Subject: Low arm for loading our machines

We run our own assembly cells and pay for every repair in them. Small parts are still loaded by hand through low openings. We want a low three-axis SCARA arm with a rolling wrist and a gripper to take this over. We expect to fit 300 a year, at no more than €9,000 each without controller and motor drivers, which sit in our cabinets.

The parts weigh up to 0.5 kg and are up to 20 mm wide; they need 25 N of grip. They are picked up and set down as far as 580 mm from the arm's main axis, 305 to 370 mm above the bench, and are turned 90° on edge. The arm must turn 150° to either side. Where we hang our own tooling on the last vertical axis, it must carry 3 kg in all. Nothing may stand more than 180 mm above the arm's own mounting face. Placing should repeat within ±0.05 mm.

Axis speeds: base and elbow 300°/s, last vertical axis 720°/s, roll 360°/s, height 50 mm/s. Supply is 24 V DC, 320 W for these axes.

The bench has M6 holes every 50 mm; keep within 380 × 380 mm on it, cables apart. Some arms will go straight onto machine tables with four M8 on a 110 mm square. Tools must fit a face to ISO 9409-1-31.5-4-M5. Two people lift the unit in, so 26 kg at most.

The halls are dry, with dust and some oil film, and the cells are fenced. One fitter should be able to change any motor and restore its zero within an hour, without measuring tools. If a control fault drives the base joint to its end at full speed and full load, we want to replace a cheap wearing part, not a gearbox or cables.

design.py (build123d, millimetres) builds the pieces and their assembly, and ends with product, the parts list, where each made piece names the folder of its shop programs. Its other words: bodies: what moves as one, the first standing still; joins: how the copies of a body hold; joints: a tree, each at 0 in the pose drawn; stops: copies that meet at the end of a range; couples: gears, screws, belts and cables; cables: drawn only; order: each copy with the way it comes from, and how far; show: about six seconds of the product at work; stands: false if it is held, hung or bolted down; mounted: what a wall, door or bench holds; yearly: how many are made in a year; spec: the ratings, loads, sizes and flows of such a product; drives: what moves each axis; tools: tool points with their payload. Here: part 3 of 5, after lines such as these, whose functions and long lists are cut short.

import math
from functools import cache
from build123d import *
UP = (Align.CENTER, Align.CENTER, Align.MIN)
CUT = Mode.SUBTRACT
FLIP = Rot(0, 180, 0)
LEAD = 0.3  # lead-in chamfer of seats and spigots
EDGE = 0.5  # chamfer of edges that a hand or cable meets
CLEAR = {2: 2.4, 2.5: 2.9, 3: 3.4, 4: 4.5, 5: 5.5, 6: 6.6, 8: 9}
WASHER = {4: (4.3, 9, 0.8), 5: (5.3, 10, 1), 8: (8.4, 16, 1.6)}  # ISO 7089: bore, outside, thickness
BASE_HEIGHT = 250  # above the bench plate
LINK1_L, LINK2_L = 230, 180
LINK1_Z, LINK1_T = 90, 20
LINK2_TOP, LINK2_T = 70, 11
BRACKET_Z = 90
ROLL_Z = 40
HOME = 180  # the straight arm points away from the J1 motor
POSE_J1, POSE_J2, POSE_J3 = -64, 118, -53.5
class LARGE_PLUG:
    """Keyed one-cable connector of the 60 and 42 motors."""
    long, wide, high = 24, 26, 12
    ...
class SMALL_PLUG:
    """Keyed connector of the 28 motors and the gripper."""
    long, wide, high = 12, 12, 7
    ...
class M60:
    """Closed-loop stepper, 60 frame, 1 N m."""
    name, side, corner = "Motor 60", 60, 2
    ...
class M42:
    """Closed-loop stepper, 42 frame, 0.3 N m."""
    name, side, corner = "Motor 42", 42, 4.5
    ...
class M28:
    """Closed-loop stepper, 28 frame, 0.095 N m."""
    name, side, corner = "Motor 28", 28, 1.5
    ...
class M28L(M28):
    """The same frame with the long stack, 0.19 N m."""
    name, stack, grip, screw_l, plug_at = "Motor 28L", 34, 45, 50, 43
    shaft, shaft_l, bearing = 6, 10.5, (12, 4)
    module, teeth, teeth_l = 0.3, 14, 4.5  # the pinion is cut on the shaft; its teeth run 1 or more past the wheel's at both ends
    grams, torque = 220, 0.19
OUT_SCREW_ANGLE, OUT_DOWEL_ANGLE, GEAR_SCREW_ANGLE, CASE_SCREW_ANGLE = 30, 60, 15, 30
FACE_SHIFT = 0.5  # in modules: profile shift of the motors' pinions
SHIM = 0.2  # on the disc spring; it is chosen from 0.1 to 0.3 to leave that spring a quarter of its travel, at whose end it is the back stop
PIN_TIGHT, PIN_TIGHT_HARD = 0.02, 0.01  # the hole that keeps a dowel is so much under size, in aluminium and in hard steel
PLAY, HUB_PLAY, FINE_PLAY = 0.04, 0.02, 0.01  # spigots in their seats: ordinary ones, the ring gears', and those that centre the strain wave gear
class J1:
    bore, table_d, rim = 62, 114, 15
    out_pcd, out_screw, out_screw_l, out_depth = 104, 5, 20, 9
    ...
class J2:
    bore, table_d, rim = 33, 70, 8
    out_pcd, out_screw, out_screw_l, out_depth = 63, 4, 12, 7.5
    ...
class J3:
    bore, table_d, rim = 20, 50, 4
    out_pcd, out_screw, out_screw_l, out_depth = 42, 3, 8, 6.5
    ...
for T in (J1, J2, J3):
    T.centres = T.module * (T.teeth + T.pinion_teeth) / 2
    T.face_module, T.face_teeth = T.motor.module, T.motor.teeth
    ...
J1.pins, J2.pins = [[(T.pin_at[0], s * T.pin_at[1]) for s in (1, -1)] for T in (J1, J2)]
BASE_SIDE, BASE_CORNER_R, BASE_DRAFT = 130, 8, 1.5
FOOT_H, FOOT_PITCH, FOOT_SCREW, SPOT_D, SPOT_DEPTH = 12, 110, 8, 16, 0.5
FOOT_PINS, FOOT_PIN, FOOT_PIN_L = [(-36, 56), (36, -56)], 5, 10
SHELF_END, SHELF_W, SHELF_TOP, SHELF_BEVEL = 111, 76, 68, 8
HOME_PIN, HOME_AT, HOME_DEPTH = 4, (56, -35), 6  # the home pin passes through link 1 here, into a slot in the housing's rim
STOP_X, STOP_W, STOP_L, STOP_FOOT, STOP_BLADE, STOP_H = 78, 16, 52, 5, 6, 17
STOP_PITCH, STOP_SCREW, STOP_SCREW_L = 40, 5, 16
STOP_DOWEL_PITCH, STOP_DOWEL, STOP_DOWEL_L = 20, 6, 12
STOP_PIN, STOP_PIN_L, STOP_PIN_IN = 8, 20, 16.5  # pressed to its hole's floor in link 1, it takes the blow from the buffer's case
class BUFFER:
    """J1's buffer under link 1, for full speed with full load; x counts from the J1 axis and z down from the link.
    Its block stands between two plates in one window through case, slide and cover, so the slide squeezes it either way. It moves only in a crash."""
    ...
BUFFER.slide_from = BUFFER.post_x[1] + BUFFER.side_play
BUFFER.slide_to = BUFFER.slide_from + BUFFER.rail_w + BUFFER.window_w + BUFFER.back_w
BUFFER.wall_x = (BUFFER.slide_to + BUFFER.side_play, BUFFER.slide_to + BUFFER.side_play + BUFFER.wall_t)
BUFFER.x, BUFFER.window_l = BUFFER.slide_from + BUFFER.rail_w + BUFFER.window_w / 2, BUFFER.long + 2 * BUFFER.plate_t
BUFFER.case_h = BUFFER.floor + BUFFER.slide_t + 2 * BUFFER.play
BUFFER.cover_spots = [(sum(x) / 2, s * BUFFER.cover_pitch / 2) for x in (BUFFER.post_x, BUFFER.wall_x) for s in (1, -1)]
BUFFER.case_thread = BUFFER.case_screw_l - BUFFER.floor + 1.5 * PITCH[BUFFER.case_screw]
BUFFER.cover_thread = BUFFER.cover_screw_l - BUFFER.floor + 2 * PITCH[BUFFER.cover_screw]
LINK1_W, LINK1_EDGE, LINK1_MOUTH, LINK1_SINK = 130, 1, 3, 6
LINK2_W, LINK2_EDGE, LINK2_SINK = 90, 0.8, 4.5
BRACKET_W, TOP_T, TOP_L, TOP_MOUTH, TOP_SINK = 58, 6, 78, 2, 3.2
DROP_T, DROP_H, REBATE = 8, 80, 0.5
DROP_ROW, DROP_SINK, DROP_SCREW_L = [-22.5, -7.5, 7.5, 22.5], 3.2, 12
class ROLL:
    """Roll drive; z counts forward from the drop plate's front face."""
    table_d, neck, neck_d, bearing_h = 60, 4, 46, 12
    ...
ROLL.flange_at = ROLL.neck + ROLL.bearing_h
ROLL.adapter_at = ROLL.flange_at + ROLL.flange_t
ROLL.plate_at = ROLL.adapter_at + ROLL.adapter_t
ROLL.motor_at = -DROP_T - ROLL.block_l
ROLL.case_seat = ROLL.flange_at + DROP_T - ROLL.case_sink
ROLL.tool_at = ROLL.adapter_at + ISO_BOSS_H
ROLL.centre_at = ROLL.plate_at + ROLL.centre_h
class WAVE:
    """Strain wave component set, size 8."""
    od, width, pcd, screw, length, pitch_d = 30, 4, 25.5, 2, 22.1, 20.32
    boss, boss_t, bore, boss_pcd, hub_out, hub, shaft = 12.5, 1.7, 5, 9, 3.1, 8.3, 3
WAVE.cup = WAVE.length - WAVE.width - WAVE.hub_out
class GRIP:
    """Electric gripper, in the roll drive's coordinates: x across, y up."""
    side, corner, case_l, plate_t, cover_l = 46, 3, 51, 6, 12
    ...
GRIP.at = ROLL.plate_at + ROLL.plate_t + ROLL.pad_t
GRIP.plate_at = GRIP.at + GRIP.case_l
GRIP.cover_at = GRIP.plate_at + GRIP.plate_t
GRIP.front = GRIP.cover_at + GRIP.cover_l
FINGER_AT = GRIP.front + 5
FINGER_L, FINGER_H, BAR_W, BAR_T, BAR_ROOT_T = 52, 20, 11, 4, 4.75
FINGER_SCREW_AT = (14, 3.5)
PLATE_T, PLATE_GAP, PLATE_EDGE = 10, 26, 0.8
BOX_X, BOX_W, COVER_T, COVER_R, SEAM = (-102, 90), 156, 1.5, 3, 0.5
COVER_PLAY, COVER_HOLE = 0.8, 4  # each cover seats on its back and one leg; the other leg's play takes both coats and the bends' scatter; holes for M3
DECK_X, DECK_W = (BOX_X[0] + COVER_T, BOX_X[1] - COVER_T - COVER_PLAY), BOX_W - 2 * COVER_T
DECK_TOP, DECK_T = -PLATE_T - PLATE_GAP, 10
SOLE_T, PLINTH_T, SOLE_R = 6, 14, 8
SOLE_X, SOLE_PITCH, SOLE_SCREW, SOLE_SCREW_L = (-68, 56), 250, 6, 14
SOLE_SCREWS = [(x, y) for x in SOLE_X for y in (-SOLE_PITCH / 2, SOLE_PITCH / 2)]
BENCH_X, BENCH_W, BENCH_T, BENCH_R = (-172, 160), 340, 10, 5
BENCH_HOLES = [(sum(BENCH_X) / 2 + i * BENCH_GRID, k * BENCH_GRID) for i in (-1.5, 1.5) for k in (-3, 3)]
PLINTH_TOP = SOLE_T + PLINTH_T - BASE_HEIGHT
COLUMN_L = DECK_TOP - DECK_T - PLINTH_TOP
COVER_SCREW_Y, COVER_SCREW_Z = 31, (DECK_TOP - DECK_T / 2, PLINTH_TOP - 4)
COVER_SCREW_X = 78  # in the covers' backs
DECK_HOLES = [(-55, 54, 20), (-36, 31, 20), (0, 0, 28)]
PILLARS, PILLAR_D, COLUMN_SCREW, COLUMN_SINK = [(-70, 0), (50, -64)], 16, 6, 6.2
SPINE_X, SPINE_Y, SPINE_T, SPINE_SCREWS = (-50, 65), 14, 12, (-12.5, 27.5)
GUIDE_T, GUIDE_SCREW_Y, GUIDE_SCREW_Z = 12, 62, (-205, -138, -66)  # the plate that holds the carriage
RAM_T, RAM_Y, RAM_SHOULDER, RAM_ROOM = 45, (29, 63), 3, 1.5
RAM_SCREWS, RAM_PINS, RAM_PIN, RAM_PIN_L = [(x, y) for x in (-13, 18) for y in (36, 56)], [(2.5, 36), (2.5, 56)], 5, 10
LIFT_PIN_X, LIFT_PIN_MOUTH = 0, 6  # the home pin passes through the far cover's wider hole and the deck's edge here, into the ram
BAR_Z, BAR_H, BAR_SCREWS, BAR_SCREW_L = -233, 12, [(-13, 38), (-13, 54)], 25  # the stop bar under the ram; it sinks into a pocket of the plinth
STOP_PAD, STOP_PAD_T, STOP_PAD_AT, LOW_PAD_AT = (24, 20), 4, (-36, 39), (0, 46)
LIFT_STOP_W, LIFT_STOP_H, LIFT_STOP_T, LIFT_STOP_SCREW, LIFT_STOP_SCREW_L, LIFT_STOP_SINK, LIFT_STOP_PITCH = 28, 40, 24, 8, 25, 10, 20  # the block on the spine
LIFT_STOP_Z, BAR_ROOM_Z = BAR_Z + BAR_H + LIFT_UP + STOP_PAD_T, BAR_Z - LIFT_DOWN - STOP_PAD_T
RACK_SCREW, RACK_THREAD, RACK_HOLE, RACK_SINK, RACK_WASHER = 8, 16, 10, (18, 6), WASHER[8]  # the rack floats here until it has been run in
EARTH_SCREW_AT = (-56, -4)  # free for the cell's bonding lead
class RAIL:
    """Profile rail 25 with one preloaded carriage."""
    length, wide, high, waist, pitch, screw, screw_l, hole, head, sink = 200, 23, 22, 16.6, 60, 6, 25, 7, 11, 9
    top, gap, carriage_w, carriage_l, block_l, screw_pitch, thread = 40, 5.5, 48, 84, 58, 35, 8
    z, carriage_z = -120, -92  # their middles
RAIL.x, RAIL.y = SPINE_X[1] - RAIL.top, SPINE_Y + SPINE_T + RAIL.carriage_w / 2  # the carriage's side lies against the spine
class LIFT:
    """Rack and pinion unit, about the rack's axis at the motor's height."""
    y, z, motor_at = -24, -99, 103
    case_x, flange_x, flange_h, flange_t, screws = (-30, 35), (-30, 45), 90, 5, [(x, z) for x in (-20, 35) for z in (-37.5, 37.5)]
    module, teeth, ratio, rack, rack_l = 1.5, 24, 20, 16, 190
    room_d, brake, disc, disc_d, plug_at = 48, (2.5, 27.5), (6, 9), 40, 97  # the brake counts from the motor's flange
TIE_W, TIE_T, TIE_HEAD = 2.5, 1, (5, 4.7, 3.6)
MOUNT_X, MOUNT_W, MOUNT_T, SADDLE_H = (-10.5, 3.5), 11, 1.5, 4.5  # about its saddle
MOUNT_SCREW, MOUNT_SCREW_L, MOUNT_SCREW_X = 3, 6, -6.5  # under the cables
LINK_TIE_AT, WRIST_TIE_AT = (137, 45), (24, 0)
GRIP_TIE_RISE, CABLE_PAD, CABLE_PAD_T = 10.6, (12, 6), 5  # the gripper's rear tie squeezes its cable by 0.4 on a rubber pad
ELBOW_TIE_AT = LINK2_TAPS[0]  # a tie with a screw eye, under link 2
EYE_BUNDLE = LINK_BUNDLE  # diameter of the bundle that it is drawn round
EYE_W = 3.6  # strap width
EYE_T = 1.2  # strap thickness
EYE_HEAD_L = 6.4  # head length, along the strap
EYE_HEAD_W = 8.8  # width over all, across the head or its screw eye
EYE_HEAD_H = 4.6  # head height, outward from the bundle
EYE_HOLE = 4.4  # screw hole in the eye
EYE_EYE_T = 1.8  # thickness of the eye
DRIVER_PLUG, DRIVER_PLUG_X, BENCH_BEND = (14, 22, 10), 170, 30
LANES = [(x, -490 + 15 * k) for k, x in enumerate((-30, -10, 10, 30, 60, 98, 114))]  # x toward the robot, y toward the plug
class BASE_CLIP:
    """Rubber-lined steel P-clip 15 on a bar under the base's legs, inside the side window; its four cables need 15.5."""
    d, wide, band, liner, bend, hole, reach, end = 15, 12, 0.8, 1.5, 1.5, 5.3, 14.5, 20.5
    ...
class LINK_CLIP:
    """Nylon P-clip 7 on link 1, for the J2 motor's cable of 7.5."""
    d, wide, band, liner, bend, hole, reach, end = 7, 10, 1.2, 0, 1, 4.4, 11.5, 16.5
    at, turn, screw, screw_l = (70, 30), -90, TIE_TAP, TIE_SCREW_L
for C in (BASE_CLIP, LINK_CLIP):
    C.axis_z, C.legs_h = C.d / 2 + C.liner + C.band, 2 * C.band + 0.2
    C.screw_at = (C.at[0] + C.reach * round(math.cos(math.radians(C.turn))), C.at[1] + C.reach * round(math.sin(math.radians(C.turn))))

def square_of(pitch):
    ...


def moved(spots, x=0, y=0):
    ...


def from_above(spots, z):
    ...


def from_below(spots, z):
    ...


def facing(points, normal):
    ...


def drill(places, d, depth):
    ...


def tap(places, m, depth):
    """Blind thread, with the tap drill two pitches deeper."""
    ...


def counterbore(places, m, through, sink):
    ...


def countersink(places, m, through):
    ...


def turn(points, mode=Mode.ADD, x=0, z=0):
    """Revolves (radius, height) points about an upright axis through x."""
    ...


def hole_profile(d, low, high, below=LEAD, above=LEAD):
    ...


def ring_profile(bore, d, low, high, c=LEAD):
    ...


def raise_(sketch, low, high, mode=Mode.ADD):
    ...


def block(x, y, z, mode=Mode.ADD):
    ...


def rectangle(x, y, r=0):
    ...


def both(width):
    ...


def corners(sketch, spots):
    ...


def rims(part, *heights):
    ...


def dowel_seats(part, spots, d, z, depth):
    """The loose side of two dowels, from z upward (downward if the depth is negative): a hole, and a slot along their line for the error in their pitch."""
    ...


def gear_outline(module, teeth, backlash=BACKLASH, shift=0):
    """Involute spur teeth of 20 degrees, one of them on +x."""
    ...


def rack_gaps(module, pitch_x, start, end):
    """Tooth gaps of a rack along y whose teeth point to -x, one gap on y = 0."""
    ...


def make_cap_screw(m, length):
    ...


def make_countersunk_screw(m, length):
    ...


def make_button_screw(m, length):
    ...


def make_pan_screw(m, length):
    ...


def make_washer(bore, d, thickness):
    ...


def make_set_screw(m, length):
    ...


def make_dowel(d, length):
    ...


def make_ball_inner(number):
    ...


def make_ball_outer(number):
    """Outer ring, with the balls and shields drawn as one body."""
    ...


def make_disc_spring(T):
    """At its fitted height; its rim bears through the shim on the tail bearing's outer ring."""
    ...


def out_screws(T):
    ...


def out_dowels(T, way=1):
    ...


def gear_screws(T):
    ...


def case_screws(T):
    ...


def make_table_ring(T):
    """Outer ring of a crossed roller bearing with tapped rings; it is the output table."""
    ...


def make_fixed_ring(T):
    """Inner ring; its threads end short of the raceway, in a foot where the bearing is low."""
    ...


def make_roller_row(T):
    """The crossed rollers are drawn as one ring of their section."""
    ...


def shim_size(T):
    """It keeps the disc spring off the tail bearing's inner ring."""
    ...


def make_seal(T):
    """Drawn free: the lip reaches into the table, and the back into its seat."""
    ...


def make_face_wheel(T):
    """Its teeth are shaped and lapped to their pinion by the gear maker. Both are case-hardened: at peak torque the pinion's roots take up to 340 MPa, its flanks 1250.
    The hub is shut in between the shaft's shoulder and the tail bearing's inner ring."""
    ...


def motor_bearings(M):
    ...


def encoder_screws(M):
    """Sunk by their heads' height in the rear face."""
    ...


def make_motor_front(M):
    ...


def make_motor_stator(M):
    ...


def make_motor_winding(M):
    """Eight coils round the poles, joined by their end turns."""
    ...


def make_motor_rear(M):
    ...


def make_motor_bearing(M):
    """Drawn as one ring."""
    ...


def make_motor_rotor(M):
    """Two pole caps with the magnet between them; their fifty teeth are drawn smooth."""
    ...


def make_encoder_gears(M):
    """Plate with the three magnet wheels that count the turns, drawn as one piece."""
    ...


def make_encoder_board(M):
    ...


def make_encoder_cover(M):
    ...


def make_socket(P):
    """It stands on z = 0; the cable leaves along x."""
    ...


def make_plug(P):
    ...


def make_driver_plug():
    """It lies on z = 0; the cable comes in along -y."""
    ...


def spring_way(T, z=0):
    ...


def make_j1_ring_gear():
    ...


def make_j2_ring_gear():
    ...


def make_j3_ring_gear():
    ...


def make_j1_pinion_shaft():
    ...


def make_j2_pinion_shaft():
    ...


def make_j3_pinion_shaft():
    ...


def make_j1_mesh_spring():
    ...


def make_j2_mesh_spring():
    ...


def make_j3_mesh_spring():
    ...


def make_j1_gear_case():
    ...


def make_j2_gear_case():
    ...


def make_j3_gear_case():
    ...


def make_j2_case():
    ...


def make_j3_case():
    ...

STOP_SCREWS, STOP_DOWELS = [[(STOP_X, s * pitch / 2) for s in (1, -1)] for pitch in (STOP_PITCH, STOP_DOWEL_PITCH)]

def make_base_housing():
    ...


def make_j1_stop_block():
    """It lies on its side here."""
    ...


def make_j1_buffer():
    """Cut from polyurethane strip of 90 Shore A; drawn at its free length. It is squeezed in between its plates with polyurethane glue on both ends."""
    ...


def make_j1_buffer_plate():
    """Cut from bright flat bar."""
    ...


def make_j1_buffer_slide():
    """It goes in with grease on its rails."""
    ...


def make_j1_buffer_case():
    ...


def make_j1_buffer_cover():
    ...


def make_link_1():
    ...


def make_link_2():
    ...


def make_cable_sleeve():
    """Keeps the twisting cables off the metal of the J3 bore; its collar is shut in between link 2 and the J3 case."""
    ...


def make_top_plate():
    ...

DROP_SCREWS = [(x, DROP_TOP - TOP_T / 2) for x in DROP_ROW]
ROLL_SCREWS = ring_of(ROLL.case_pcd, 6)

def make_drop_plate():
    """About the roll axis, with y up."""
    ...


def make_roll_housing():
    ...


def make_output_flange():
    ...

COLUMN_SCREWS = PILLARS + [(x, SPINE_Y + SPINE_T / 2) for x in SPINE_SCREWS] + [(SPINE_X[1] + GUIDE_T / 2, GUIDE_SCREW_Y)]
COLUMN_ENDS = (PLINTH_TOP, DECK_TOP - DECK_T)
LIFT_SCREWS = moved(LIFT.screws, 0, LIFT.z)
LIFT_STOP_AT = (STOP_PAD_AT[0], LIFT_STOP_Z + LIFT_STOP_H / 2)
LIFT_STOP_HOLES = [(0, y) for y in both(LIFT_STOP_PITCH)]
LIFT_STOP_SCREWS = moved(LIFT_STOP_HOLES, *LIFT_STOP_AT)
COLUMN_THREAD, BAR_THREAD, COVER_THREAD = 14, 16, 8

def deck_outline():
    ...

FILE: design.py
def cover_screws(z, inside=COVER_T):
    legs = facing([(BOX_X[0] + inside, s * COVER_SCREW_Y, z) for s in (-1, 1)], (-1, 0, 0))
    return legs + [p for s in (-1, 1) for p in facing([(COVER_SCREW_X, s * (BOX_W / 2 - inside), z)], (0, s, 0))]


def plate_outline():
    return rectangle(both(BASE_SIDE), both(BASE_SIDE), BASE_CORNER_R)


def make_mounting_plate():
    with BuildPart() as plate:
        raise_(plate_outline(), -PLATE_T, 0)
        chamfer(rims(plate, -PLATE_T, 0), PLATE_EDGE)
        drill(from_above(square_of(FOOT_PITCH), 0), FOOT_SCREW, PLATE_T)
        drill(from_above(FOOT_PINS, 0), FOOT_PIN - PIN_TIGHT, FOOT_PIN_L / 2 + 1)
        drill(from_above([EARTH_SCREW_AT], 0), 5, PLATE_T)
        drill(from_above([(0, 0)], 0), RACK_HOLE, PLATE_T)
        drill(from_above([(0, 0)], 0), *RACK_SINK)
        counterbore(from_above(RAM_SCREWS, 0), COLUMN_SCREW, PLATE_T, COLUMN_SINK)
        dowel_seats(plate, RAM_PINS, RAM_PIN, -PLATE_T, RAM_PIN_L / 2 + 1)
    return plate.part


def ram_way():
    return rectangle((RAIL.x - RAM_T - RAM_ROOM, RAIL.x + RAIL.high + RAM_ROOM), (RAM_Y[0] - RAM_ROOM, RAM_Y[1] + RAM_ROOM), 3.2)

def make_pedestal_deck():
    with BuildPart() as deck:
        raise_(deck_outline(), DECK_TOP - DECK_T, DECK_TOP)
        for x, y, d in DECK_HOLES:
            drill(from_above([(x, y)], DECK_TOP), d, DECK_T)
        raise_(ram_way(), DECK_TOP - DECK_T, DECK_TOP, CUT)
        counterbore(from_above(COLUMN_SCREWS, DECK_TOP), COLUMN_SCREW, DECK_T, COLUMN_SINK)
        chamfer(deck.faces().sort_by(Axis.Z)[-1].edges(), LEAD)
        tap(cover_screws(COVER_SCREW_Z[0]), 3, COVER_THREAD)
        drill(facing([(LIFT_PIN_X, DECK_W / 2, COVER_SCREW_Z[0])], (0, 1, 0)), HOME_PIN, DECK_W / 2 - RAM_Y[1])
    return deck.part


def bench_outline():
    return rectangle(BENCH_X, both(BENCH_W), BENCH_R)


def make_bench_plate():
    with BuildPart() as plate:
        raise_(bench_outline(), 0, BENCH_T)
        chamfer(rims(plate, 0, BENCH_T), EDGE)
        drill(from_above(SOLE_SCREWS, BENCH_T), SOLE_SCREW, BENCH_T)
        drill(from_above(BENCH_HOLES, BENCH_T), CLEAR[6], BENCH_T)
    return plate.part


def sole_outline():
    ends = (SOLE_X[0] - SOLE_R, SOLE_X[1] + SOLE_R)
    with BuildSketch() as outline:
        add(deck_outline())
        add(rectangle(ends, both(SOLE_PITCH + 2 * SOLE_R), SOLE_R))
        fillet(corners(outline, [(x, y) for x in ends for y in both(DECK_W)]), SOLE_R + 1)
    return outline.sketch


def make_pedestal_foot():
    """The plinth's top edges are broken 0.3."""
    with BuildPart() as foot:
        raise_(sole_outline(), -BASE_HEIGHT, SOLE_T - BASE_HEIGHT)
        raise_(deck_outline(), SOLE_T - BASE_HEIGHT, PLINTH_TOP)
        raise_(bar_outline(RAM_ROOM), BAR_ROOM_Z, PLINTH_TOP, CUT)
        chamfer(foot.faces().sort_by(Axis.Z)[-1].edges(), LEAD)
        drill(from_below(SOLE_SCREWS, -BASE_HEIGHT), CLEAR[SOLE_SCREW], SOLE_T)
        counterbore(from_below(COLUMN_SCREWS, -BASE_HEIGHT), COLUMN_SCREW, SOLE_T + PLINTH_T, COLUMN_SINK)
        tap(cover_screws(COVER_SCREW_Z[1]), 3, COVER_THREAD)
    return foot.part


def spine_outline():
    return rectangle(SPINE_X, COLUMN_ENDS)


def spine_edge_taps():
    """For foot, deck and guide plate."""
    ends = [p for y, way in zip(COLUMN_ENDS, (-1, 1)) for p in facing([(x, y, -SPINE_T / 2) for x in SPINE_SCREWS], (0, way, 0))]
    return ends + facing([(SPINE_X[1], y, -SPINE_T / 2) for y in GUIDE_SCREW_Z], (1, 0, 0))


def make_pedestal_spine():
    """It lies flat here: y is up in the pedestal, and the lift unit seats on z = 0."""
    with BuildPart() as spine:
        raise_(spine_outline(), -SPINE_T, 0)
        drill(from_above(LIFT_SCREWS, 0), 6, SPINE_T)
        drill(from_above(LIFT_STOP_SCREWS, 0), LIFT_STOP_SCREW, SPINE_T)
        tap(spine_edge_taps(), COLUMN_SCREW, COLUMN_THREAD)
    return spine.part


@cache
def make_pillar():
    with BuildPart() as bar:
        Cylinder(PILLAR_D / 2, COLUMN_L, align=UP)
        chamfer(bar.edges().filter_by(GeomType.CIRCLE), EDGE)
        tap(from_above([(0, 0)], COLUMN_L) + from_below([(0, 0)], 0), COLUMN_SCREW, COLUMN_THREAD)
    return bar.part


# The lift's guide lies flat here: x is the height in the pedestal, and y counts from the rail's middle toward the spine.
CARRIAGE_SCREWS = moved(square_of(RAIL.screw_pitch), RAIL.carriage_z)
GUIDE_SCREWS = [(x, RAIL.y - SPINE_Y - SPINE_T / 2) for x in GUIDE_SCREW_Z]
RAIL_SCREWS = [(RAIL.z + k * RAIL.pitch, 0) for k in (-1.5, -0.5, 0.5, 1.5)]
RAM_ENDS = (BAR_Z + BAR_H, -PLATE_T)


def guide_outline():
    return rectangle(COLUMN_ENDS, (-RAIL.carriage_w / 2, RAIL.y - SPINE_Y))


def guide_end_taps():
    return [p for x, way in zip(COLUMN_ENDS, (-1, 1)) for p in facing([(x, RAIL.y - GUIDE_SCREW_Y, GUIDE_T / 2)], (way, 0, 0))]


def make_guide_plate():
    """Its face z = 0 bears on the spine's edge and on the carriage."""
    with BuildPart() as plate:
        raise_(guide_outline(), 0, GUIDE_T)
        counterbore(from_above(CARRIAGE_SCREWS + GUIDE_SCREWS, GUIDE_T), COLUMN_SCREW, GUIDE_T, COLUMN_SINK)
        tap(guide_end_taps(), COLUMN_SCREW, COLUMN_THREAD)
    return plate.part


def ram_outline():
    return rectangle(RAM_ENDS, [RAIL.y - y for y in RAM_Y[::-1]])


def ram_end(spots, end):
    """Places on the lower (0) or upper (1) end, from their x and y in the pedestal."""
    return facing([(RAM_ENDS[end], RAIL.y - y, x - RAIL.x) for x, y in spots], (2 * end - 1, 0, 0))


def make_lift_ram():
    """The rail seats on z = 0, against a shoulder."""
    with BuildPart() as ram:
        raise_(ram_outline(), -RAM_T, RAM_SHOULDER)
        block(RAM_ENDS, (-RAIL.wide, RAIL.wide / 2), (0, RAM_SHOULDER), CUT)
        tap(from_above(RAIL_SCREWS, 0) + ram_end(RAM_SCREWS, 1), COLUMN_SCREW, COLUMN_THREAD)
        tap(ram_end(BAR_SCREWS, 0), COLUMN_SCREW, BAR_THREAD)
        drill(ram_end(RAM_PINS, 1), RAM_PIN - PIN_TIGHT, RAM_PIN_L / 2 + 1)
        drill(facing([(COVER_SCREW_Z[0], RAIL.y - RAM_Y[1], LIFT_PIN_X - RAIL.x)], (0, -1, 0)), HOME_PIN, HOME_DEPTH)
    return ram.part


def rail_bar(length, play=0, mode=Mode.ADD):
    """The rail's section with its ball tracks, grown by the play, along x."""
    w, n, h = RAIL.wide / 2 + play, RAIL.waist / 2 + play, RAIL.high
    flank = [(w, 0), (w, 0.45 * h), (n, 0.58 * h), (n, 0.68 * h), (w, 0.8 * h), (w, 0.95 * h + play), (w - 0.05 * h, h + play)]
    with BuildSketch(Plane.YZ) as section:
        Polygon(*flank, *[(-y, z) for y, z in flank[::-1]], align=None)
    extrude(section.sketch, amount=length / 2, both=True, mode=mode)


def make_lift_rail():
    with BuildPart() as rail:
        rail_bar(RAIL.length)
        holes = from_above(moved(RAIL_SCREWS, -RAIL.z), RAIL.high)
        drill(holes, RAIL.hole, RAIL.high)
        drill(holes, RAIL.head, RAIL.sink)
    return rail.part


def make_lift_carriage():
    """Steel block and plastic end caps; the balls are left out."""
    with BuildPart() as carriage:
        block(both(RAIL.block_l), both(RAIL.carriage_w), (RAIL.gap, RAIL.top))
        chamfer(carriage.edges().filter_by(Axis.X).group_by(Axis.Z)[-1], 0.8)
        block(both(RAIL.carriage_l), both(RAIL.carriage_w - 1.5), (RAIL.gap, RAIL.top - 1.5))
        rail_bar(RAIL.carriage_l, FINE_PLAY, CUT)
        drill(from_above(square_of(RAIL.screw_pitch), RAIL.top), RAIL.screw, RAIL.thread)
    return carriage.part


def bar_outline(room=0):
    return rectangle((STOP_PAD_AT[0] - STOP_PAD[0] / 2 - 2 - room, RAIL.x + RAIL.high + room), (RAM_Y[0] - room, RAM_Y[1] + room), 4 + room)


def make_stop_bar():
    with BuildPart() as bar:
        raise_(bar_outline(), 0, BAR_H)
        countersink(from_below(BAR_SCREWS, 0), COLUMN_SCREW, BAR_H)
    return bar.part


def lift_stop_outline():
    return rectangle(both(LIFT_STOP_W), both(LIFT_STOP_H), 1)


def make_lift_stop_block():
    """It seats on z = 0."""
    with BuildPart() as stop:
        raise_(lift_stop_outline(), 0, LIFT_STOP_T)
        counterbore(from_above(LIFT_STOP_HOLES, LIFT_STOP_T), LIFT_STOP_SCREW, LIFT_STOP_T, LIFT_STOP_SINK)
    return stop.part


@cache
def make_stop_pad():
    with BuildPart() as pad:
        raise_(rectangle(*map(both, STOP_PAD), 2), 0, STOP_PAD_T)
    return pad.part


COVER_Z = (SOLE_T + SOLE_SCREW + 0.5 - BASE_HEIGHT, DECK_TOP)  # the covers slide off over the sole screws' heads
LIFT_WINDOW = ([LIFT.y + y for y in both(M60.side + 2)], [LIFT.z + z for z in both(M60.side + 2)])


def cover(side):
    """Half of the pedestal's skin, folded from one sheet; side is the sign of y."""
    with BuildPart() as half:
        with BuildSketch(Plane.XY.offset(COVER_Z[0])):
            add(rectangle(BOX_X, both(BOX_W), COVER_R + COVER_T))
            add(rectangle((BOX_X[0] + COVER_T, BOX_X[1] - COVER_T), both(BOX_W - 2 * COVER_T), COVER_R), mode=CUT)
            add(rectangle(BOX_X, sorted((side * SEAM / 2, side * BOX_W))), mode=Mode.INTERSECT)
        extrude(amount=COVER_Z[1] - COVER_Z[0])
        block((0, BOX_X[1] + 1), *LIFT_WINDOW, CUT)
        for z in COVER_SCREW_Z:
            drill(cover_screws(z, 0), COVER_HOLE, COVER_T)
        if side > 0:
            drill(facing([(LIFT_PIN_X, BOX_W / 2, COVER_SCREW_Z[0])], (0, 1, 0)), LIFT_PIN_MOUTH, COVER_T)
    return half.part


def make_near_cover():
    return cover(-1)


def make_far_cover():
    return cover(1)


LIFT_PITCH_R = LIFT.module * LIFT.teeth / 2
LIFT_RACK_Y = (LIFT.y + LIFT_PITCH_R - LIFT.module, LIFT.rack / 2)


def make_lift_case():
    side = M60.side
    with BuildPart() as case:
        with BuildSketch(Plane.YZ.offset(LIFT.case_x[1])):
            with Locations((LIFT.y, 0)):
                RectangleRounded(side, side, 4)
        extrude(amount=LIFT.motor_at - LIFT.case_x[1])
        block(LIFT.case_x, (LIFT.y - side / 2, SPINE_Y), both(side))
        block(LIFT.flange_x, (SPINE_Y - LIFT.flange_t, SPINE_Y), both(LIFT.flange_h))
        block(both(LIFT.rack + 0.06), (LIFT_RACK_Y[0] - 0.03, LIFT_RACK_Y[1] + 0.03), both(side), CUT)
        axis = lambda x: facing([(x, LIFT.y, 0)], (1, 0, 0))
        drill(axis(LIFT.motor_at), M60.pilot, M60.pilot_h + 0.3)
        drill(axis(LIFT.motor_at - 2), LIFT.room_d, LIFT.motor_at - 2 - 50)
        drill(axis(LIFT.motor_at), 15.04, LIFT.motor_at + 22)
        drill(axis(LIFT.rack / 2 + 0.05), 2 * LIFT_PITCH_R + 5, LIFT.rack + 0.1)
        drill(facing([(LIFT.motor_at, LIFT.y + y, z) for y, z in square_of(M60.pitch)], (1, 0, 0)), M60.screw, 8)
        drill(facing([(x, SPINE_Y, z) for x, z in LIFT.screws], (0, 1, 0)), CLEAR[6], LIFT.flange_t)
    return case.part


def make_lift_pinion():
    """With the gearhead's carrier; the planets are left out."""
    with BuildPart() as pinion:
        raise_(gear_outline(LIFT.module, LIFT.teeth), *both(LIFT.rack))
        turn([(0, -20), (7.5, -20), (7.5, 50.05), (23, 50.05), (23, 74), (6.1, 74), (6.1, 69.9), (0, 69.9)])
    return pinion.part


def make_lift_brake():
    """Coil, springs, armature and end plate round the disc, drawn as one ring."""
    with BuildPart() as brake:
        turn(ring_profile(16, LIFT.room_d, *LIFT.brake))
        turn(hole_profile(LIFT.disc_d + 1, LIFT.disc[0] - 0.1, LIFT.disc[1] + 0.1, 0, 0), CUT)
    return brake.part


def make_lift_sun():
    """With the brake's disc. It is splined to the teeth of the motor's shaft: the disc floats, and the motor pulls out."""
    spline_at = M60.shaft_l - M60.teeth_l
    with BuildPart() as sun:
        turn(hole_profile(12, M60.pilot_h + 0.5, LIFT.motor_at - 70, 0, 0))
        turn(hole_profile(14, M60.pilot_h + 0.5, LIFT.brake[1], 0, 0))
        turn(hole_profile(LIFT.disc_d, *LIFT.disc, 0, 0))
        turn(hole_profile(M60.shaft + PLAY, M60.pilot_h + 0.5, spline_at, LEAD, 0), CUT)
        raise_(gear_outline(1.02 * M60.module, M60.teeth, 0, FACE_SHIFT), spline_at, M60.shaft_l + 1, CUT)
    return sun.part


def make_lift_rack():
    """Its teeth point to -x, and its top end lies toward +y."""
    top = -PLATE_T - LIFT.z
    with BuildPart() as rack:
        block(LIFT_RACK_Y, (top - LIFT.rack_l, top), both(LIFT.rack))
        raise_(rack_gaps(LIFT.module, LIFT.y + LIFT_PITCH_R, top - LIFT.rack_l + 3, 30), *both(LIFT.rack), CUT)
        drill(facing([(0, top, 0)], (0, 1, 0)), RACK_SCREW, RACK_THREAD)
    return rack.part


# ---------------------------------------------------------------- cable ties
@cache
def make_tie_mount():
    with BuildPart() as mount:
        raise_(rectangle(MOUNT_X, both(MOUNT_W), 1.5), 0, MOUNT_T)
        drill(from_above([(MOUNT_SCREW_X, 0)], MOUNT_T), CLEAR[MOUNT_SCREW], MOUNT_T)
        block(both(TIE_W + 4), both(3), (MOUNT_T, SADDLE_H))
        block(both(TIE_W + 0.6), both(3), (MOUNT_T, MOUNT_T + TIE_T + 0.6), CUT)
    return mount.part


@cache
def make_cable_tie(bundle):
    """Drawn round a bundle along x, as it lies in its mount."""
    r = bundle / 2
    with BuildPart() as tie:
        with Locations(Location((0, 0, MOUNT_T + TIE_T + r), (0, 90, 0))):
            Cylinder(r + TIE_T, TIE_W)
            with Locations((-r - TIE_HEAD[2] / 2, 0)):
                Box(TIE_HEAD[2], TIE_HEAD[0], TIE_HEAD[1])
            Cylinder(r, TIE_W + 3, mode=CUT)
    return tie.part


def make_eye_tie():
    r = EYE_BUNDLE / 2
    with BuildPart() as tie:
        with Locations((-r - EYE_T / 2, 0, -r - EYE_HEAD_H / 2)):
            Box(EYE_HEAD_L, EYE_HEAD_W, EYE_HEAD_H)
            fillet(tie.edges().filter_by(Axis.Z), EYE_HEAD_L / 5)
            fillet(tie.faces().sort_by(Axis.Z)[0].edges(), EYE_T / 3)
            Box(EYE_T * 2, EYE_W + 0.6, EYE_HEAD_H, mode=Mode.SUBTRACT)  # the slot for the tail
            Box(EYE_T, EYE_W, EYE_HEAD_H)  # the tail, cut flush
        with BuildSketch(Plane.XZ):  # the strap leaves the head sideways and comes back down into it
            Circle(r + EYE_T)
            with Locations((-(r + EYE_T) / 2, -(r + EYE_T) / 2)):
                Rectangle(r + EYE_T, r + EYE_T)
            Circle(r, mode=Mode.SUBTRACT)
            with Locations((-r / 2, -r / 2)):
                Rectangle(r, r, mode=Mode.SUBTRACT)
        extrude(amount=EYE_W / 2, both=True)
        if EYE_HOLE:  # the screw eye below the head, its back flush with the head's side, so that the tail runs along the wall
            with BuildSketch(Plane((-r - EYE_T / 2 - EYE_HEAD_L / 2, 0, -r - EYE_HEAD_H - EYE_HOLE), (0, 1, 0), (1, 0, 0))):
                Circle(EYE_HOLE)
                with Locations((0, EYE_HOLE / 2 + 0.5)):
                    Rectangle(1.4 * EYE_HOLE, EYE_HOLE + 1)
                Circle(EYE_HOLE / 2, mode=Mode.SUBTRACT)
            extrude(amount=EYE_EYE_T)
    return tie.part


@cache
def make_gripper_tie():
    """Through a cross hole of the gripper and over its cable."""
    half, low, top = GRIP.side / 2 + 0.1, GRIP.pad_y + TIE_T / 2, GRIP.side / 2
    with BuildPart() as tie:
        with BuildSketch():
            for grow, mode in ((TIE_T, Mode.ADD), (0, CUT)):
                with BuildLine():
                    Polyline((half + grow, top), (half + grow, low - grow), (-half - grow, low - grow), (-half - grow, top))
                    ThreePointArc((-half - grow, top), (0, top + GRIP_TIE_RISE + 1.2 * grow), (half + grow, top))
                make_face(mode=mode)
        extrude(amount=TIE_W / 2, both=True)
        with Locations(Location((-half / 2, top + 0.8 * GRIP_TIE_RISE + TIE_HEAD[2] / 2, 0), (0, 0, 22))):
            Box(TIE_HEAD[0], TIE_HEAD[2], TIE_HEAD[1])
    return tie.part


def make_cable_pad():
    with BuildPart() as pad:
        raise_(rectangle(*map(both, CABLE_PAD), 1), 0, CABLE_PAD_T)
    return pad.part


def make_clip_band(C):
    """Drawn closed; its cables run along y, and the screw is on +x."""
    r, b, upper = C.axis_z - C.band / 2, C.bend + C.band / 2, C.legs_h - C.band / 2
    fall = math.degrees(math.asin((C.axis_z - upper - b) / (r + b)))
    knee = (r + b) * math.cos(math.radians(fall))
    with BuildPart() as band:
        with BuildLine(Plane.XZ) as path:
            Line((C.end, C.band / 2), (0, C.band / 2))
            CenterArc((0, C.axis_z), r, -90, -270 - fall)
            CenterArc((knee, upper + b), b, 180 - fall, 90 + fall)
            Line((knee, upper), (C.end, upper))
        with BuildSketch(Plane((C.end, 0, C.band / 2), x_dir=(0, 1, 0), z_dir=(-1, 0, 0))):
            Rectangle(C.wide, C.band)
        sweep(path=path.line)
        drill(from_above([(C.reach, 0)], C.legs_h + 1), C.hole, C.legs_h + 2)
        fillet(band.edges().filter_by(Axis.Z).group_by(Axis.X)[-1], 0.4 * C.wide)
    return band.part


def make_clip_liner(C):
    """A rubber channel that grips the band's edges."""
    with BuildPart() as liner:
        with BuildSketch(Plane.YZ) as channel:
            add(rectangle(both(C.liner_w), (-C.band, C.band + C.liner)))
            add(rectangle(both(C.wide + 0.1), (-0.05, C.band + 0.05)), mode=CUT)
            add(rectangle(both(C.wide - 4), (-1.1, 0.1)), mode=CUT)
        extrude(amount=C.liner_run)
        revolve(channel.sketch, Axis((0, 0, C.axis_z), (0, 1, 0)), C.liner_arc)
        split(bisect_by=Plane.XY)  # the screw presses the lips flat
    return liner.part


# ---------------------------------------------------------------- places
def frame(origin, x_dir, z_dir):
    return Plane(origin, x_dir=x_dir, z_dir=z_dir).location


def on(place, places):
    return [place * p for p in places]


BASE = Pos(0, 0, BENCH_T + BASE_HEIGHT)
LINK1 = BASE * Rot(0, 0, HOME + POSE_J1)
LINK2 = LINK1 * Pos(LINK1_L, 0, 0) * Rot(0, 0, POSE_J2)
WRIST = LINK2 * Pos(LINK2_L, 0, 0) * Rot(0, 0, POSE_J3)
TOOL = WRIST * frame((TOP_L + DROP_T, 0, ROLL_Z), (0, 1, 0), (1, 0, 0))
J1.place, J1.turn = BASE * Pos(0, 0, LINK1_Z), HOME + POSE_J1
J2.place, J2.turn = LINK1 * Pos(LINK1_L, 0, LINK2_TOP) * FLIP, 180 - POSE_J2
J3.place, J3.turn = LINK2 * Pos(LINK2_L, 0, BRACKET_Z) * Rot(0, 0, 180), POSE_J3 - 180
for T in (J1, J2, J3):
    T.table = T.place * Rot(0, 0, T.turn)
    T.box = T.place * Pos(T.centres, 0, 0)
    T.shaft_turn = 180 + 180 / T.pinion_teeth - T.turn * T.teeth / T.pinion_teeth
    T.shaft = T.box * Rot(0, 0, T.shaft_turn)
    T.near_place, T.far_place = T.box * Pos(0, 0, -T.back), T.box * Pos(0, 0, -T.far_to)
    T.shim_place, T.spring_screw_place = T.far_place * Pos(0, 0, -SHIM), T.place * spring_way(T)[0]
    T.spring_place = T.spring_screw_place * Pos(0, 0, -T.spring_screw_l - T.spring_l)
    T.motor_place = T.box * frame((T.motor_at, 0, -T.motor_z), T.side, (-1, 0, 0))
    T.rotor_place = T.box * frame((T.motor_at, 0, -T.motor_z), (0, 0, -1), (-1, 0, 0)) * Rot(0, 0, -T.shaft_turn * T.first_ratio)
    T.out_screw_places = on(T.table, from_above(out_screws(T), {J1: LINK1_T - LINK1_SINK, J2: LINK2_T - LINK2_SINK, J3: TOP_T - TOP_SINK}[T]))
    T.dowel_places = on(T.table, from_above(out_dowels(T), -T.dowel_in))
    T.gear_screw_places = on(T.table, from_below(gear_screws(T), -T.teeth_at - T.face))
    T.case_screw_places = on(T.place, from_below(case_screws(T), -T.case_seat))
    T.ear_screw_places = on(T.box, from_below(T.ear_spots, -T.back - T.ear_t) if T.ear_t else from_above(T.ear_spots, -T.flange_at))
LIFT.place = BASE * Pos(0, 0, LIFT.z)
LIFT.motor_place = LIFT.place * frame((LIFT.motor_at, LIFT.y, 0), (0, 1, 0), (-1, 0, 0))
LIFT.plug = LIFT.place * frame((LIFT.plug_at, LIFT.y + M60.side / 2, 0), (0, 0, -1), (0, 1, 0))
ROLL.rotor_place = TOOL * Pos(0, 0, ROLL.motor_at)
ROLL.motor_place = ROLL.rotor_place * Rot(0, 0, 180)
ROLL.ball_place = TOOL * Pos(0, 0, ROLL.ball_at)
ROLL.table = TOOL * Pos(0, 0, ROLL.flange_at)
WAVE.place = TOOL * Pos(0, 0, ROLL.spline_seat) * FLIP
WAVE.generator = WAVE.place * Rot(0, 0, 180)
M60.places, M42.places, M28L.places, M28.places = [LIFT.motor_place, J1.motor_place], [J2.motor_place], [J3.motor_place], [ROLL.motor_place]
M60.rotors, M42.rotors, M28L.rotors, M28.rotors = [LIFT.motor_place, J1.rotor_place], [J2.rotor_place], [J3.rotor_place], [ROLL.rotor_place]
TO_SHAFT, TO_REAR, DOWNWARD = (0, 0, 1), (0, 0, -1), (0, 1, 0)  # the way a cable leaves its motor
for M, exits in ((M60, (TO_SHAFT, TO_SHAFT)), (M42, (TO_REAR,)), (M28L, (TO_REAR,)), (M28, (DOWNWARD,))):
    M.plugs = [p * frame((M.side / 2, 0, -M.plug_at), way, (1, 0, 0)) for p, way in zip(M.places, exits)]
    M.cover_screw_places = [s for p in M.places for s in on(p, encoder_screws(M))]
    M.bearing_places = [p * Pos(0, 0, -z) for p in M.places for z in motor_bearings(M)]
    M.screw_places = [s for p in M.places for s in on(p, from_below(square_of(M.pitch), -M.grip))]
GRIP.plug = TOOL * frame((0, GRIP.side / 2 + GRIP.plug_up, GRIP.plug_at), (0, 0, -1), (0, 1, 0))
JAWS = [TOOL, TOOL * Rot(0, 0, 180)]
FINGERS = [jaw * frame((0, FINGER_H / 2, FINGER_AT), (1, 0, 0), (0, -1, 0)) for jaw in JAWS]
FINGER_SCREWS = on(TOOL, facing([(s * FINGER_SCREW_AT[0], FINGER_H / 2, FINGER_AT + FINGER_SCREW_AT[1]) for s in (1, -1)], (0, 1, 0)))
SPINE = BASE * frame((0, SPINE_Y, 0), (1, 0, 0), (0, -1, 0))
GUIDE = BASE * frame((RAIL.x, RAIL.y, 0), (0, 0, 1), (1, 0, 0))
GUIDE_PLATE = GUIDE * Pos(0, 0, RAIL.top)
RACK_SEAT = BASE * Pos(0, 0, -RACK_SINK[1])
TIES = [LINK1 * Pos(*LINK_TIE_AT, LINK1_Z + LINK1_T), WRIST * Pos(*WRIST_TIE_AT, BRACKET_Z + TOP_T)]
ELBOW_TIE = LINK2 * Pos(*ELBOW_TIE_AT, LINK2_TOP - LINK2_T) * Rot(180, 0, 0)
ON_TOP = WRIST * Pos(0, 0, BRACKET_Z)
STOP_PIN_PLACE = LINK1 * Pos(STOP_X, 0, LINK1_Z + STOP_PIN_IN - STOP_PIN_L)
BUFFER.place = LINK1 * from_below([(0, 0)], LINK1_Z)[0]
BUFFER.middle = BUFFER.place * Pos(BUFFER.x, 0, (BUFFER.floor + BUFFER.case_h) / 2)
LIFT_STOP = SPINE * from_below([LIFT_STOP_AT], -SPINE_T)[0]
STOP_PADS = [BASE * Pos(*LOW_PAD_AT, BAR_ROOM_Z), BASE * Pos(*STOP_PAD_AT, LIFT_STOP_Z - STOP_PAD_T)]
for C, face in ((BASE_CLIP, BASE * Pos(0, 0, BASE_CLIP.bar[2])), (LINK_CLIP, LINK1 * Pos(0, 0, LINK1_Z + LINK1_T))):
    C.place = face * Pos(*C.at) * Rot(0, 0, C.turn)
    C.washer_place = C.place * Pos(C.reach, 0, C.legs_h)
    C.screw_place = C.washer_place * Pos(0, 0, WASHER[C.screw][2])


def round_upright(bundle):
    """Turns a tie so that its bundle stands on the origin."""
    return frame((0, 0, 0), (0, 0, 1), (-1, 0, 0)) * Pos(0, 0, -MOUNT_T - TIE_T - bundle / 2)


if __name__ == "__main__":
    assembly = Compound(children=[
        Pos(0, 0, 0) * make_bench_plate(),  # Bench plate-1
        BASE * make_pedestal_foot(),  # Pedestal foot-1
        BASE * make_pedestal_deck(),  # Pedestal deck-1
        SPINE * make_pedestal_spine(),  # Pedestal spine-1
        *[p * make_pillar() for p in on(BASE, from_above(PILLARS, PLINTH_TOP))],  # Pillar
        BASE * make_near_cover(),  # Near cover-1
        BASE * make_far_cover(),  # Far cover-1
        GUIDE_PLATE * make_guide_plate(),  # Guide plate-1
        *[p * make_cap_screw(COLUMN_SCREW, 16) for p in on(GUIDE_PLATE, from_above(GUIDE_SCREWS, GUIDE_T - COLUMN_SINK))],  # Guide plate screw
        GUIDE * Pos(RAIL.carriage_z, 0, 0) * make_lift_carriage(),  # Lift carriage-1
        *[p * make_cap_screw(RAIL.screw, 12) for p in on(GUIDE_PLATE, from_above(CARRIAGE_SCREWS, GUIDE_T - COLUMN_SINK))],  # Carriage screw
        LIFT_STOP * make_lift_stop_block(),  # Lift stop block-1
        *[p * make_cap_screw(LIFT_STOP_SCREW, LIFT_STOP_SCREW_L) for p in on(LIFT_STOP, from_above(LIFT_STOP_HOLES, LIFT_STOP_T - LIFT_STOP_SINK))],  # Lift stop screw
        *[p * make_stop_pad() for p in STOP_PADS],  # Stop pad
        *[p * make_cap_screw(COLUMN_SCREW, 16) for p in on(BASE, from_above(COLUMN_SCREWS, DECK_TOP - COLUMN_SINK))],  # Deck screw
        *[p * make_cap_screw(COLUMN_SCREW, 25) for p in on(BASE, from_below(COLUMN_SCREWS, COLUMN_SINK - BASE_HEIGHT))],  # Plinth screw
        *[BASE * p * make_button_screw(3, 8) for z in COVER_SCREW_Z for p in cover_screws(z, 0)],  # Cover screw
        *[p * make_cap_screw(SOLE_SCREW, SOLE_SCREW_L) for p in from_above(SOLE_SCREWS, BENCH_T + SOLE_T)],  # Sole screw
        LIFT.place * make_lift_case(),  # Lift case-1
        LIFT.place * frame((0, LIFT.y, 0), (0, 1, 0), (1, 0, 0)) * make_lift_pinion(),  # Lift pinion-1
        LIFT.motor_place * make_lift_sun(),  # Lift sun-1
        LIFT.motor_place * make_lift_brake(),  # Lift brake-1
        LIFT.plug * make_socket(SMALL_PLUG),  # Lift socket-1
        LIFT.place * frame((0, 0, 0), (0, 1, 0), (1, 0, 0)) * make_lift_rack(),  # Lift rack-1
        *[p * make_cap_screw(6, 16) for p in on(SPINE, from_above(LIFT_SCREWS, LIFT.flange_t))],  # Lift screw
        GUIDE * make_lift_ram(),  # Lift ram-1
        GUIDE * Pos(RAIL.z, 0, 0) * make_lift_rail(),  # Lift rail-1
        *[p * make_cap_screw(RAIL.screw, RAIL.screw_l) for p in on(GUIDE, from_above(RAIL_SCREWS, RAIL.high - RAIL.sink))],  # Rail screw
        *[p * make_dowel(RAM_PIN, RAM_PIN_L) for p in on(BASE, from_above(RAM_PINS, -PLATE_T - RAM_PIN_L / 2))],  # Ram dowel
        BASE * Pos(0, 0, BAR_Z) * make_stop_bar(),  # Stop bar-1
        *[p * make_countersunk_screw(COLUMN_SCREW, BAR_SCREW_L) for p in on(BASE, from_below(BAR_SCREWS, BAR_Z))],  # Stop bar screw
        BASE * make_mounting_plate(),  # Mounting plate-1
        *[p * make_cap_screw(COLUMN_SCREW, 16) for p in on(BASE, from_above(RAM_SCREWS, -COLUMN_SINK))],  # Plate screw
        RACK_SEAT * make_washer(*RACK_WASHER),  # Rack washer-1
        RACK_SEAT * Pos(0, 0, RACK_WASHER[2]) * make_button_screw(RACK_SCREW, 16),  # Rack screw-1
        BASE * Pos(*EARTH_SCREW_AT, 0) * make_cap_screw(5, 20),  # Earth screw-1

        *[p * make_dowel(FOOT_PIN, FOOT_PIN_L) for p in on(BASE, from_above(FOOT_PINS, -FOOT_PIN_L / 2))],  # Foot dowel
        BASE * make_base_housing(),  # Base housing-1
        *[p * make_cap_screw(FOOT_SCREW, 30) for p in on(BASE, from_above(square_of(FOOT_PITCH), FOOT_H - SPOT_DEPTH))],  # Foot screw
        BASE * frame((STOP_X, 0, SHELF_TOP), (0, 1, 0), (1, 0, 0)) * make_j1_stop_block(),  # J1 stop block-1
        *[p * make_button_screw(STOP_SCREW, STOP_SCREW_L) for p in on(BASE, from_above(STOP_SCREWS, SHELF_TOP + STOP_FOOT))],  # J1 stop screw
        *[p * make_dowel(STOP_DOWEL, STOP_DOWEL_L) for p in on(BASE, from_below(STOP_DOWELS, SHELF_TOP + STOP_FOOT))],  # J1 stop dowel
        J1.table * make_table_ring(J1),  # J1 table ring-1
        J1.place * make_fixed_ring(J1),  # J1 fixed ring-1
        J1.place * make_roller_row(J1),  # J1 roller row-1
        J1.place * make_seal(J1),  # J1 seal-1
        J1.table * make_j1_ring_gear(),  # J1 ring gear-1
        J1.shaft * make_j1_pinion_shaft(),  # J1 pinion shaft-1
        J1.near_place * make_ball_inner(J1.near),  # J1 pinion bearing inner-1
        J1.near_place * make_ball_outer(J1.near),  # J1 pinion bearing outer-1
        J1.spring_place * make_j1_mesh_spring(),  # J1 mesh spring-1
        J1.spring_screw_place * make_set_screw(J1.spring_screw, J1.spring_screw_l),  # J1 spring screw-1
        J1.far_place * make_ball_inner(J1.far),  # J1 tail bearing inner-1
        J1.far_place * make_ball_outer(J1.far),  # J1 tail bearing outer-1
        J1.shim_place * make_washer(*shim_size(J1)),  # J1 shim-1
        J1.box * make_disc_spring(J1),  # J1 disc spring-1
        J1.shaft * make_face_wheel(J1),  # J1 face wheel-1
        J1.box * make_j1_gear_case(),  # J1 gear case-1
        *[p * make_dowel(J1.pin_d, J1.pin_l) for p in on(J1.box, from_above(J1.pins, -J1.back - J1.pin_l / 2))],  # J1 gear case dowel
        *[p * make_cap_screw(J1.gear_screw, J1.gear_screw_l) for p in J1.gear_screw_places],  # J1 gear screw
        *[p * make_cap_screw(J1.case_screw, J1.case_screw_l) for p in J1.case_screw_places],  # J1 ring screw
        *[p * make_cap_screw(J1.ear_screw, J1.ear_screw_l) for p in J1.ear_screw_places],  # J1 gear case screw
        *[p * make_cap_screw(J1.out_screw, J1.out_screw_l) for p in J1.out_screw_places],  # J1 table screw
        *[p * make_dowel(J1.dowel, J1.dowel_l) for p in J1.dowel_places],  # J1 table dowel
        LINK1 * Pos(0, 0, LINK1_Z) * make_link_1(),  # Link 1-1
        STOP_PIN_PLACE * make_dowel(STOP_PIN, STOP_PIN_L),  # J1 stop pin-1
        BUFFER.place * make_j1_buffer_case(),  # J1 buffer case-1
        BUFFER.place * Pos(0, 0, BUFFER.floor + BUFFER.play) * make_j1_buffer_slide(),  # J1 buffer slide-1
        BUFFER.middle * make_j1_buffer(),  # J1 buffer-1
        *[BUFFER.middle * Pos(0, y, 0) * make_j1_buffer_plate() for y in both(BUFFER.long + BUFFER.plate_t)],  # J1 buffer plate
        BUFFER.place * Pos(0, 0, BUFFER.case_h) * make_j1_buffer_cover(),  # J1 buffer cover-1
        *[p * make_countersunk_screw(BUFFER.cover_screw, BUFFER.cover_screw_l) for p in on(BUFFER.place, from_above(BUFFER.cover_spots, BUFFER.case_h + BUFFER.floor))],  # J1 buffer cover screw
        *[p * make_countersunk_screw(BUFFER.case_screw, BUFFER.case_screw_l) for p in on(BUFFER.place, from_above(BUFFER.case_spots, BUFFER.floor))],  # J1 buffer case screw
        J2.place * make_j2_case(),  # J2 case-1
        *[p * make_cap_screw(J2.fix_screw, J2.fix_screw_l) for p in on(J2.place, from_above(square_of(J2.fix_pitch), -J2.flange_at))],  # J2 case screw
        *[p * make_dowel(J2.pin_d, J2.pin_l) for p in on(J2.place, from_above(J2.pins, -J2.back - J2.pin_l / 2))],  # J2 case dowel
        J2.table * make_table_ring(J2),  # J2 table ring-1
        J2.place * make_fixed_ring(J2),  # J2 fixed ring-1
        J2.place * make_roller_row(J2),  # J2 roller row-1
        J2.place * make_seal(J2),  # J2 seal-1
        J2.table * make_j2_ring_gear(),  # J2 ring gear-1
        J2.shaft * make_j2_pinion_shaft(),  # J2 pinion shaft-1
        J2.near_place * make_ball_inner(J2.near),  # J2 pinion bearing inner-1
        J2.near_place * make_ball_outer(J2.near),  # J2 pinion bearing outer-1
        J2.spring_place * make_j2_mesh_spring(),  # J2 mesh spring-1
        J2.spring_screw_place * make_set_screw(J2.spring_screw, J2.spring_screw_l),  # J2 spring screw-1
        J2.far_place * make_ball_inner(J2.far),  # J2 tail bearing inner-1
        J2.far_place * make_ball_outer(J2.far),  # J2 tail bearing outer-1
        J2.shim_place * make_washer(*shim_size(J2)),  # J2 shim-1
        J2.box * make_disc_spring(J2),  # J2 disc spring-1
        J2.shaft * make_face_wheel(J2),  # J2 face wheel-1
        J2.box * make_j2_gear_case(),  # J2 gear case-1
        *[p * make_cap_screw(J2.gear_screw, J2.gear_screw_l) for p in J2.gear_screw_places],  # J2 gear screw
        *[p * make_cap_screw(J2.case_screw, J2.case_screw_l) for p in J2.case_screw_places],  # J2 ring screw
        *[p * make_cap_screw(J2.ear_screw, J2.ear_screw_l) for p in J2.ear_screw_places],  # J2 gear case screw
        *[p * make_cap_screw(J2.out_screw, J2.out_screw_l) for p in J2.out_screw_places],  # J2 table screw
        *[p * make_dowel(J2.dowel, J2.dowel_l) for p in J2.dowel_places],  # J2 table dowel
        LINK2 * Pos(0, 0, LINK2_TOP - LINK2_T) * make_link_2(),  # Link 2-1
        LINK2 * Pos(LINK2_L, 0, LINK2_TOP - LINK2_T) * make_cable_sleeve(),  # Cable sleeve-1
        J3.place * make_j3_case(),  # J3 case-1
        *[p * make_cap_screw(J3.fix_screw, J3.fix_screw_l) for p in on(J3.place, from_above(square_of(J3.fix_pitch), -J3.flange_at))],  # J3 case screw
        J3.table * make_table_ring(J3),  # J3 table ring-1
        J3.place * make_fixed_ring(J3),  # J3 fixed ring-1
        J3.place * make_roller_row(J3),  # J3 roller row-1
        J3.place * make_seal(J3),  # J3 seal-1
        J3.table * make_j3_ring_gear(),  # J3 ring gear-1
        J3.shaft * make_j3_pinion_shaft(),  # J3 pinion shaft-1
        J3.near_place * make_ball_inner(J3.near),  # J3 pinion bearing inner-1
        J3.near_place * make_ball_outer(J3.near),  # J3 pinion bearing outer-1
        J3.spring_place * make_j3_mesh_spring(),  # J3 mesh spring-1
        J3.spring_screw_place * make_set_screw(J3.spring_screw, J3.spring_screw_l),  # J3 spring screw-1
        J3.far_place * make_ball_inner(J3.far),  # J3 tail bearing inner-1
        J3.far_place * make_ball_outer(J3.far),  # J3 tail bearing outer-1
        J3.shim_place * make_washer(*shim_size(J3)),  # J3 shim-1
        J3.box * make_disc_spring(J3),  # J3 disc spring-1
        J3.shaft * make_face_wheel(J3),  # J3 face wheel-1
        J3.box * make_j3_gear_case(),  # J3 gear case-1
        *[p * make_cap_screw(J3.gear_screw, J3.gear_screw_l) for p in J3.gear_screw_places],  # J3 gear screw
        *[p * make_cap_screw(J3.case_screw, J3.case_screw_l) for p in J3.case_screw_places],  # J3 ring screw
        *[p * make_cap_screw(J3.ear_screw, J3.ear_screw_l) for p in J3.ear_screw_places],  # J3 gear case screw
        *[p * make_cap_screw(J3.out_screw, J3.out_screw_l) for p in J3.out_screw_places],  # J3 table screw
        *[p * make_dowel(J3.dowel, J3.dowel_l) for p in J3.dowel_places],  # J3 table dowel
        *[p * make_motor_front(M60) for p in M60.places],  # Motor 60 front cap
        *[p * make_motor_stator(M60) for p in M60.places],  # Motor 60 stator
        *[p * make_motor_winding(M60) for p in M60.places],  # Motor 60 winding
        *[p * make_motor_rear(M60) for p in M60.places],  # Motor 60 rear cap
        *[p * make_motor_rotor(M60) for p in M60.rotors],  # Motor 60 rotor
        *[p * make_motor_bearing(M60) for p in M60.bearing_places],  # Motor 60 bearing
        *[p * make_encoder_gears(M60) for p in M60.places],  # Motor 60 encoder gears
        *[p * make_encoder_board(M60) for p in M60.places],  # Motor 60 encoder board
        *[p * make_encoder_cover(M60) for p in M60.places],  # Motor 60 encoder cover
        *[p * make_pan_screw(M60.cover_screw, M60.cover_screw_l) for p in M60.cover_screw_places],  # Motor 60 cover screw
        *[p * make_socket(M60.plug) for p in M60.plugs],  # Motor 60 socket
        *[p * make_cap_screw(M60.screw, M60.screw_l) for p in M60.screw_places],  # Motor 60 screw
        *[p * make_motor_front(M42) for p in M42.places],  # Motor 42 front cap
        *[p * make_motor_stator(M42) for p in M42.places],  # Motor 42 stator
        *[p * make_motor_winding(M42) for p in M42.places],  # Motor 42 winding
        *[p * make_motor_rear(M42) for p in M42.places],  # Motor 42 rear cap
        *[p * make_motor_rotor(M42) for p in M42.rotors],  # Motor 42 rotor
        *[p * make_motor_bearing(M42) for p in M42.bearing_places],  # Motor 42 bearing
        *[p * make_encoder_gears(M42) for p in M42.places],  # Motor 42 encoder gears
        *[p * make_encoder_board(M42) for p in M42.places],  # Motor 42 encoder board
        *[p * make_encoder_cover(M42) for p in M42.places],  # Motor 42 encoder cover
        *[p * make_pan_screw(M42.cover_screw, M42.cover_screw_l) for p in M42.cover_screw_places],  # Motor 42 cover screw
        *[p * make_socket(M42.plug) for p in M42.plugs],  # Motor 42 socket
        *[p * make_cap_screw(M42.screw, M42.screw_l) for p in M42.screw_places],  # Motor 42 screw
        *[p * make_motor_front(M28L) for p in M28L.places],  # Motor 28L front cap
        *[p * make_motor_stator(M28L) for p in M28L.places],  # Motor 28L stator
        *[p * make_motor_winding(M28L) for p in M28L.places],  # Motor 28L winding
        *[p * make_motor_rear(M28L) for p in M28L.places],  # Motor 28L rear cap
        *[p * make_motor_rotor(M28L) for p in M28L.rotors],  # Motor 28L rotor
        *[p * make_motor_bearing(M28L) for p in M28L.bearing_places],  # Motor 28L bearing
        *[p * make_encoder_gears(M28L) for p in M28L.places],  # Motor 28L encoder gears
        *[p * make_encoder_board(M28L) for p in M28L.places],  # Motor 28L encoder board
        *[p * make_encoder_cover(M28L) for p in M28L.places],  # Motor 28L encoder cover
        *[p * make_socket(M28L.plug) for p in M28L.plugs],  # Motor 28L socket
        *[p * make_cap_screw(M28L.screw, M28L.screw_l) for p in M28L.screw_places],  # Motor 28L screw
        *[p * make_motor_front(M28) for p in M28.places],  # Motor 28 front cap
        *[p * make_motor_stator(M28) for p in M28.places],  # Motor 28 stator
        *[p * make_motor_winding(M28) for p in M28.places],  # Motor 28 winding
        *[p * make_motor_rear(M28) for p in M28.places],  # Motor 28 rear cap
        *[p * make_motor_rotor(M28) for p in M28.rotors],  # Motor 28 rotor
        *[p * make_motor_bearing(M28) for p in M28.bearing_places],  # Motor 28 bearing
        *[p * make_encoder_gears(M28) for p in M28.places],  # Motor 28 encoder gears
        *[p * make_encoder_board(M28) for p in M28.places],  # Motor 28 encoder board
        *[p * make_encoder_cover(M28) for p in M28.places],  # Motor 28 encoder cover
        *[p * make_socket(M28.plug) for p in M28.plugs],  # Motor 28 socket
        *[p * make_cap_screw(M28.screw, M28.screw_l) for p in M28.screw_places],  # Motor 28 screw
        *[p * make_plug(LARGE_PLUG) for p in M60.plugs + M42.plugs],  # Large plug
        *[p * make_plug(SMALL_PLUG) for p in M28L.plugs + M28.plugs + [GRIP.plug, LIFT.plug]],  # Small plug
        *[Pos(DRIVER_PLUG_X, y, 0) * Rot(0, 0, 90) * make_driver_plug() for _, y in LANES],  # Driver plug
        ON_TOP * make_top_plate(),  # Top plate-1
        TOOL * make_drop_plate(),  # Drop plate-1
        *[p * make_cap_screw(3, DROP_SCREW_L) for p in on(TOOL, from_above(DROP_SCREWS, -DROP_SINK))],  # Drop plate screw
        TOOL * make_roll_housing(),  # Roll housing-1
        ROLL.table * make_table_ring(ROLL),  # Roll drum ring-1
        ROLL.table * Rot(0, 0, CASE_SCREW_ANGLE) * make_fixed_ring(ROLL),  # Roll fixed ring-1
        ROLL.table * make_roller_row(ROLL),  # Roll roller row-1
        *[p * make_cap_screw(ROLL.case_screw, ROLL.case_screw_l) for p in on(TOOL, from_below(ROLL_SCREWS, ROLL.case_sink - DROP_T))],  # Roll ring screw
        TOOL * make_output_flange(),  # Output flange-1
        *[p * make_cap_screw(ROLL.out_screw, ROLL.out_screw_l) for p in on(TOOL, from_above(out_screws(ROLL), ROLL.adapter_at - ROLL.out_sink))],  # Flange screw
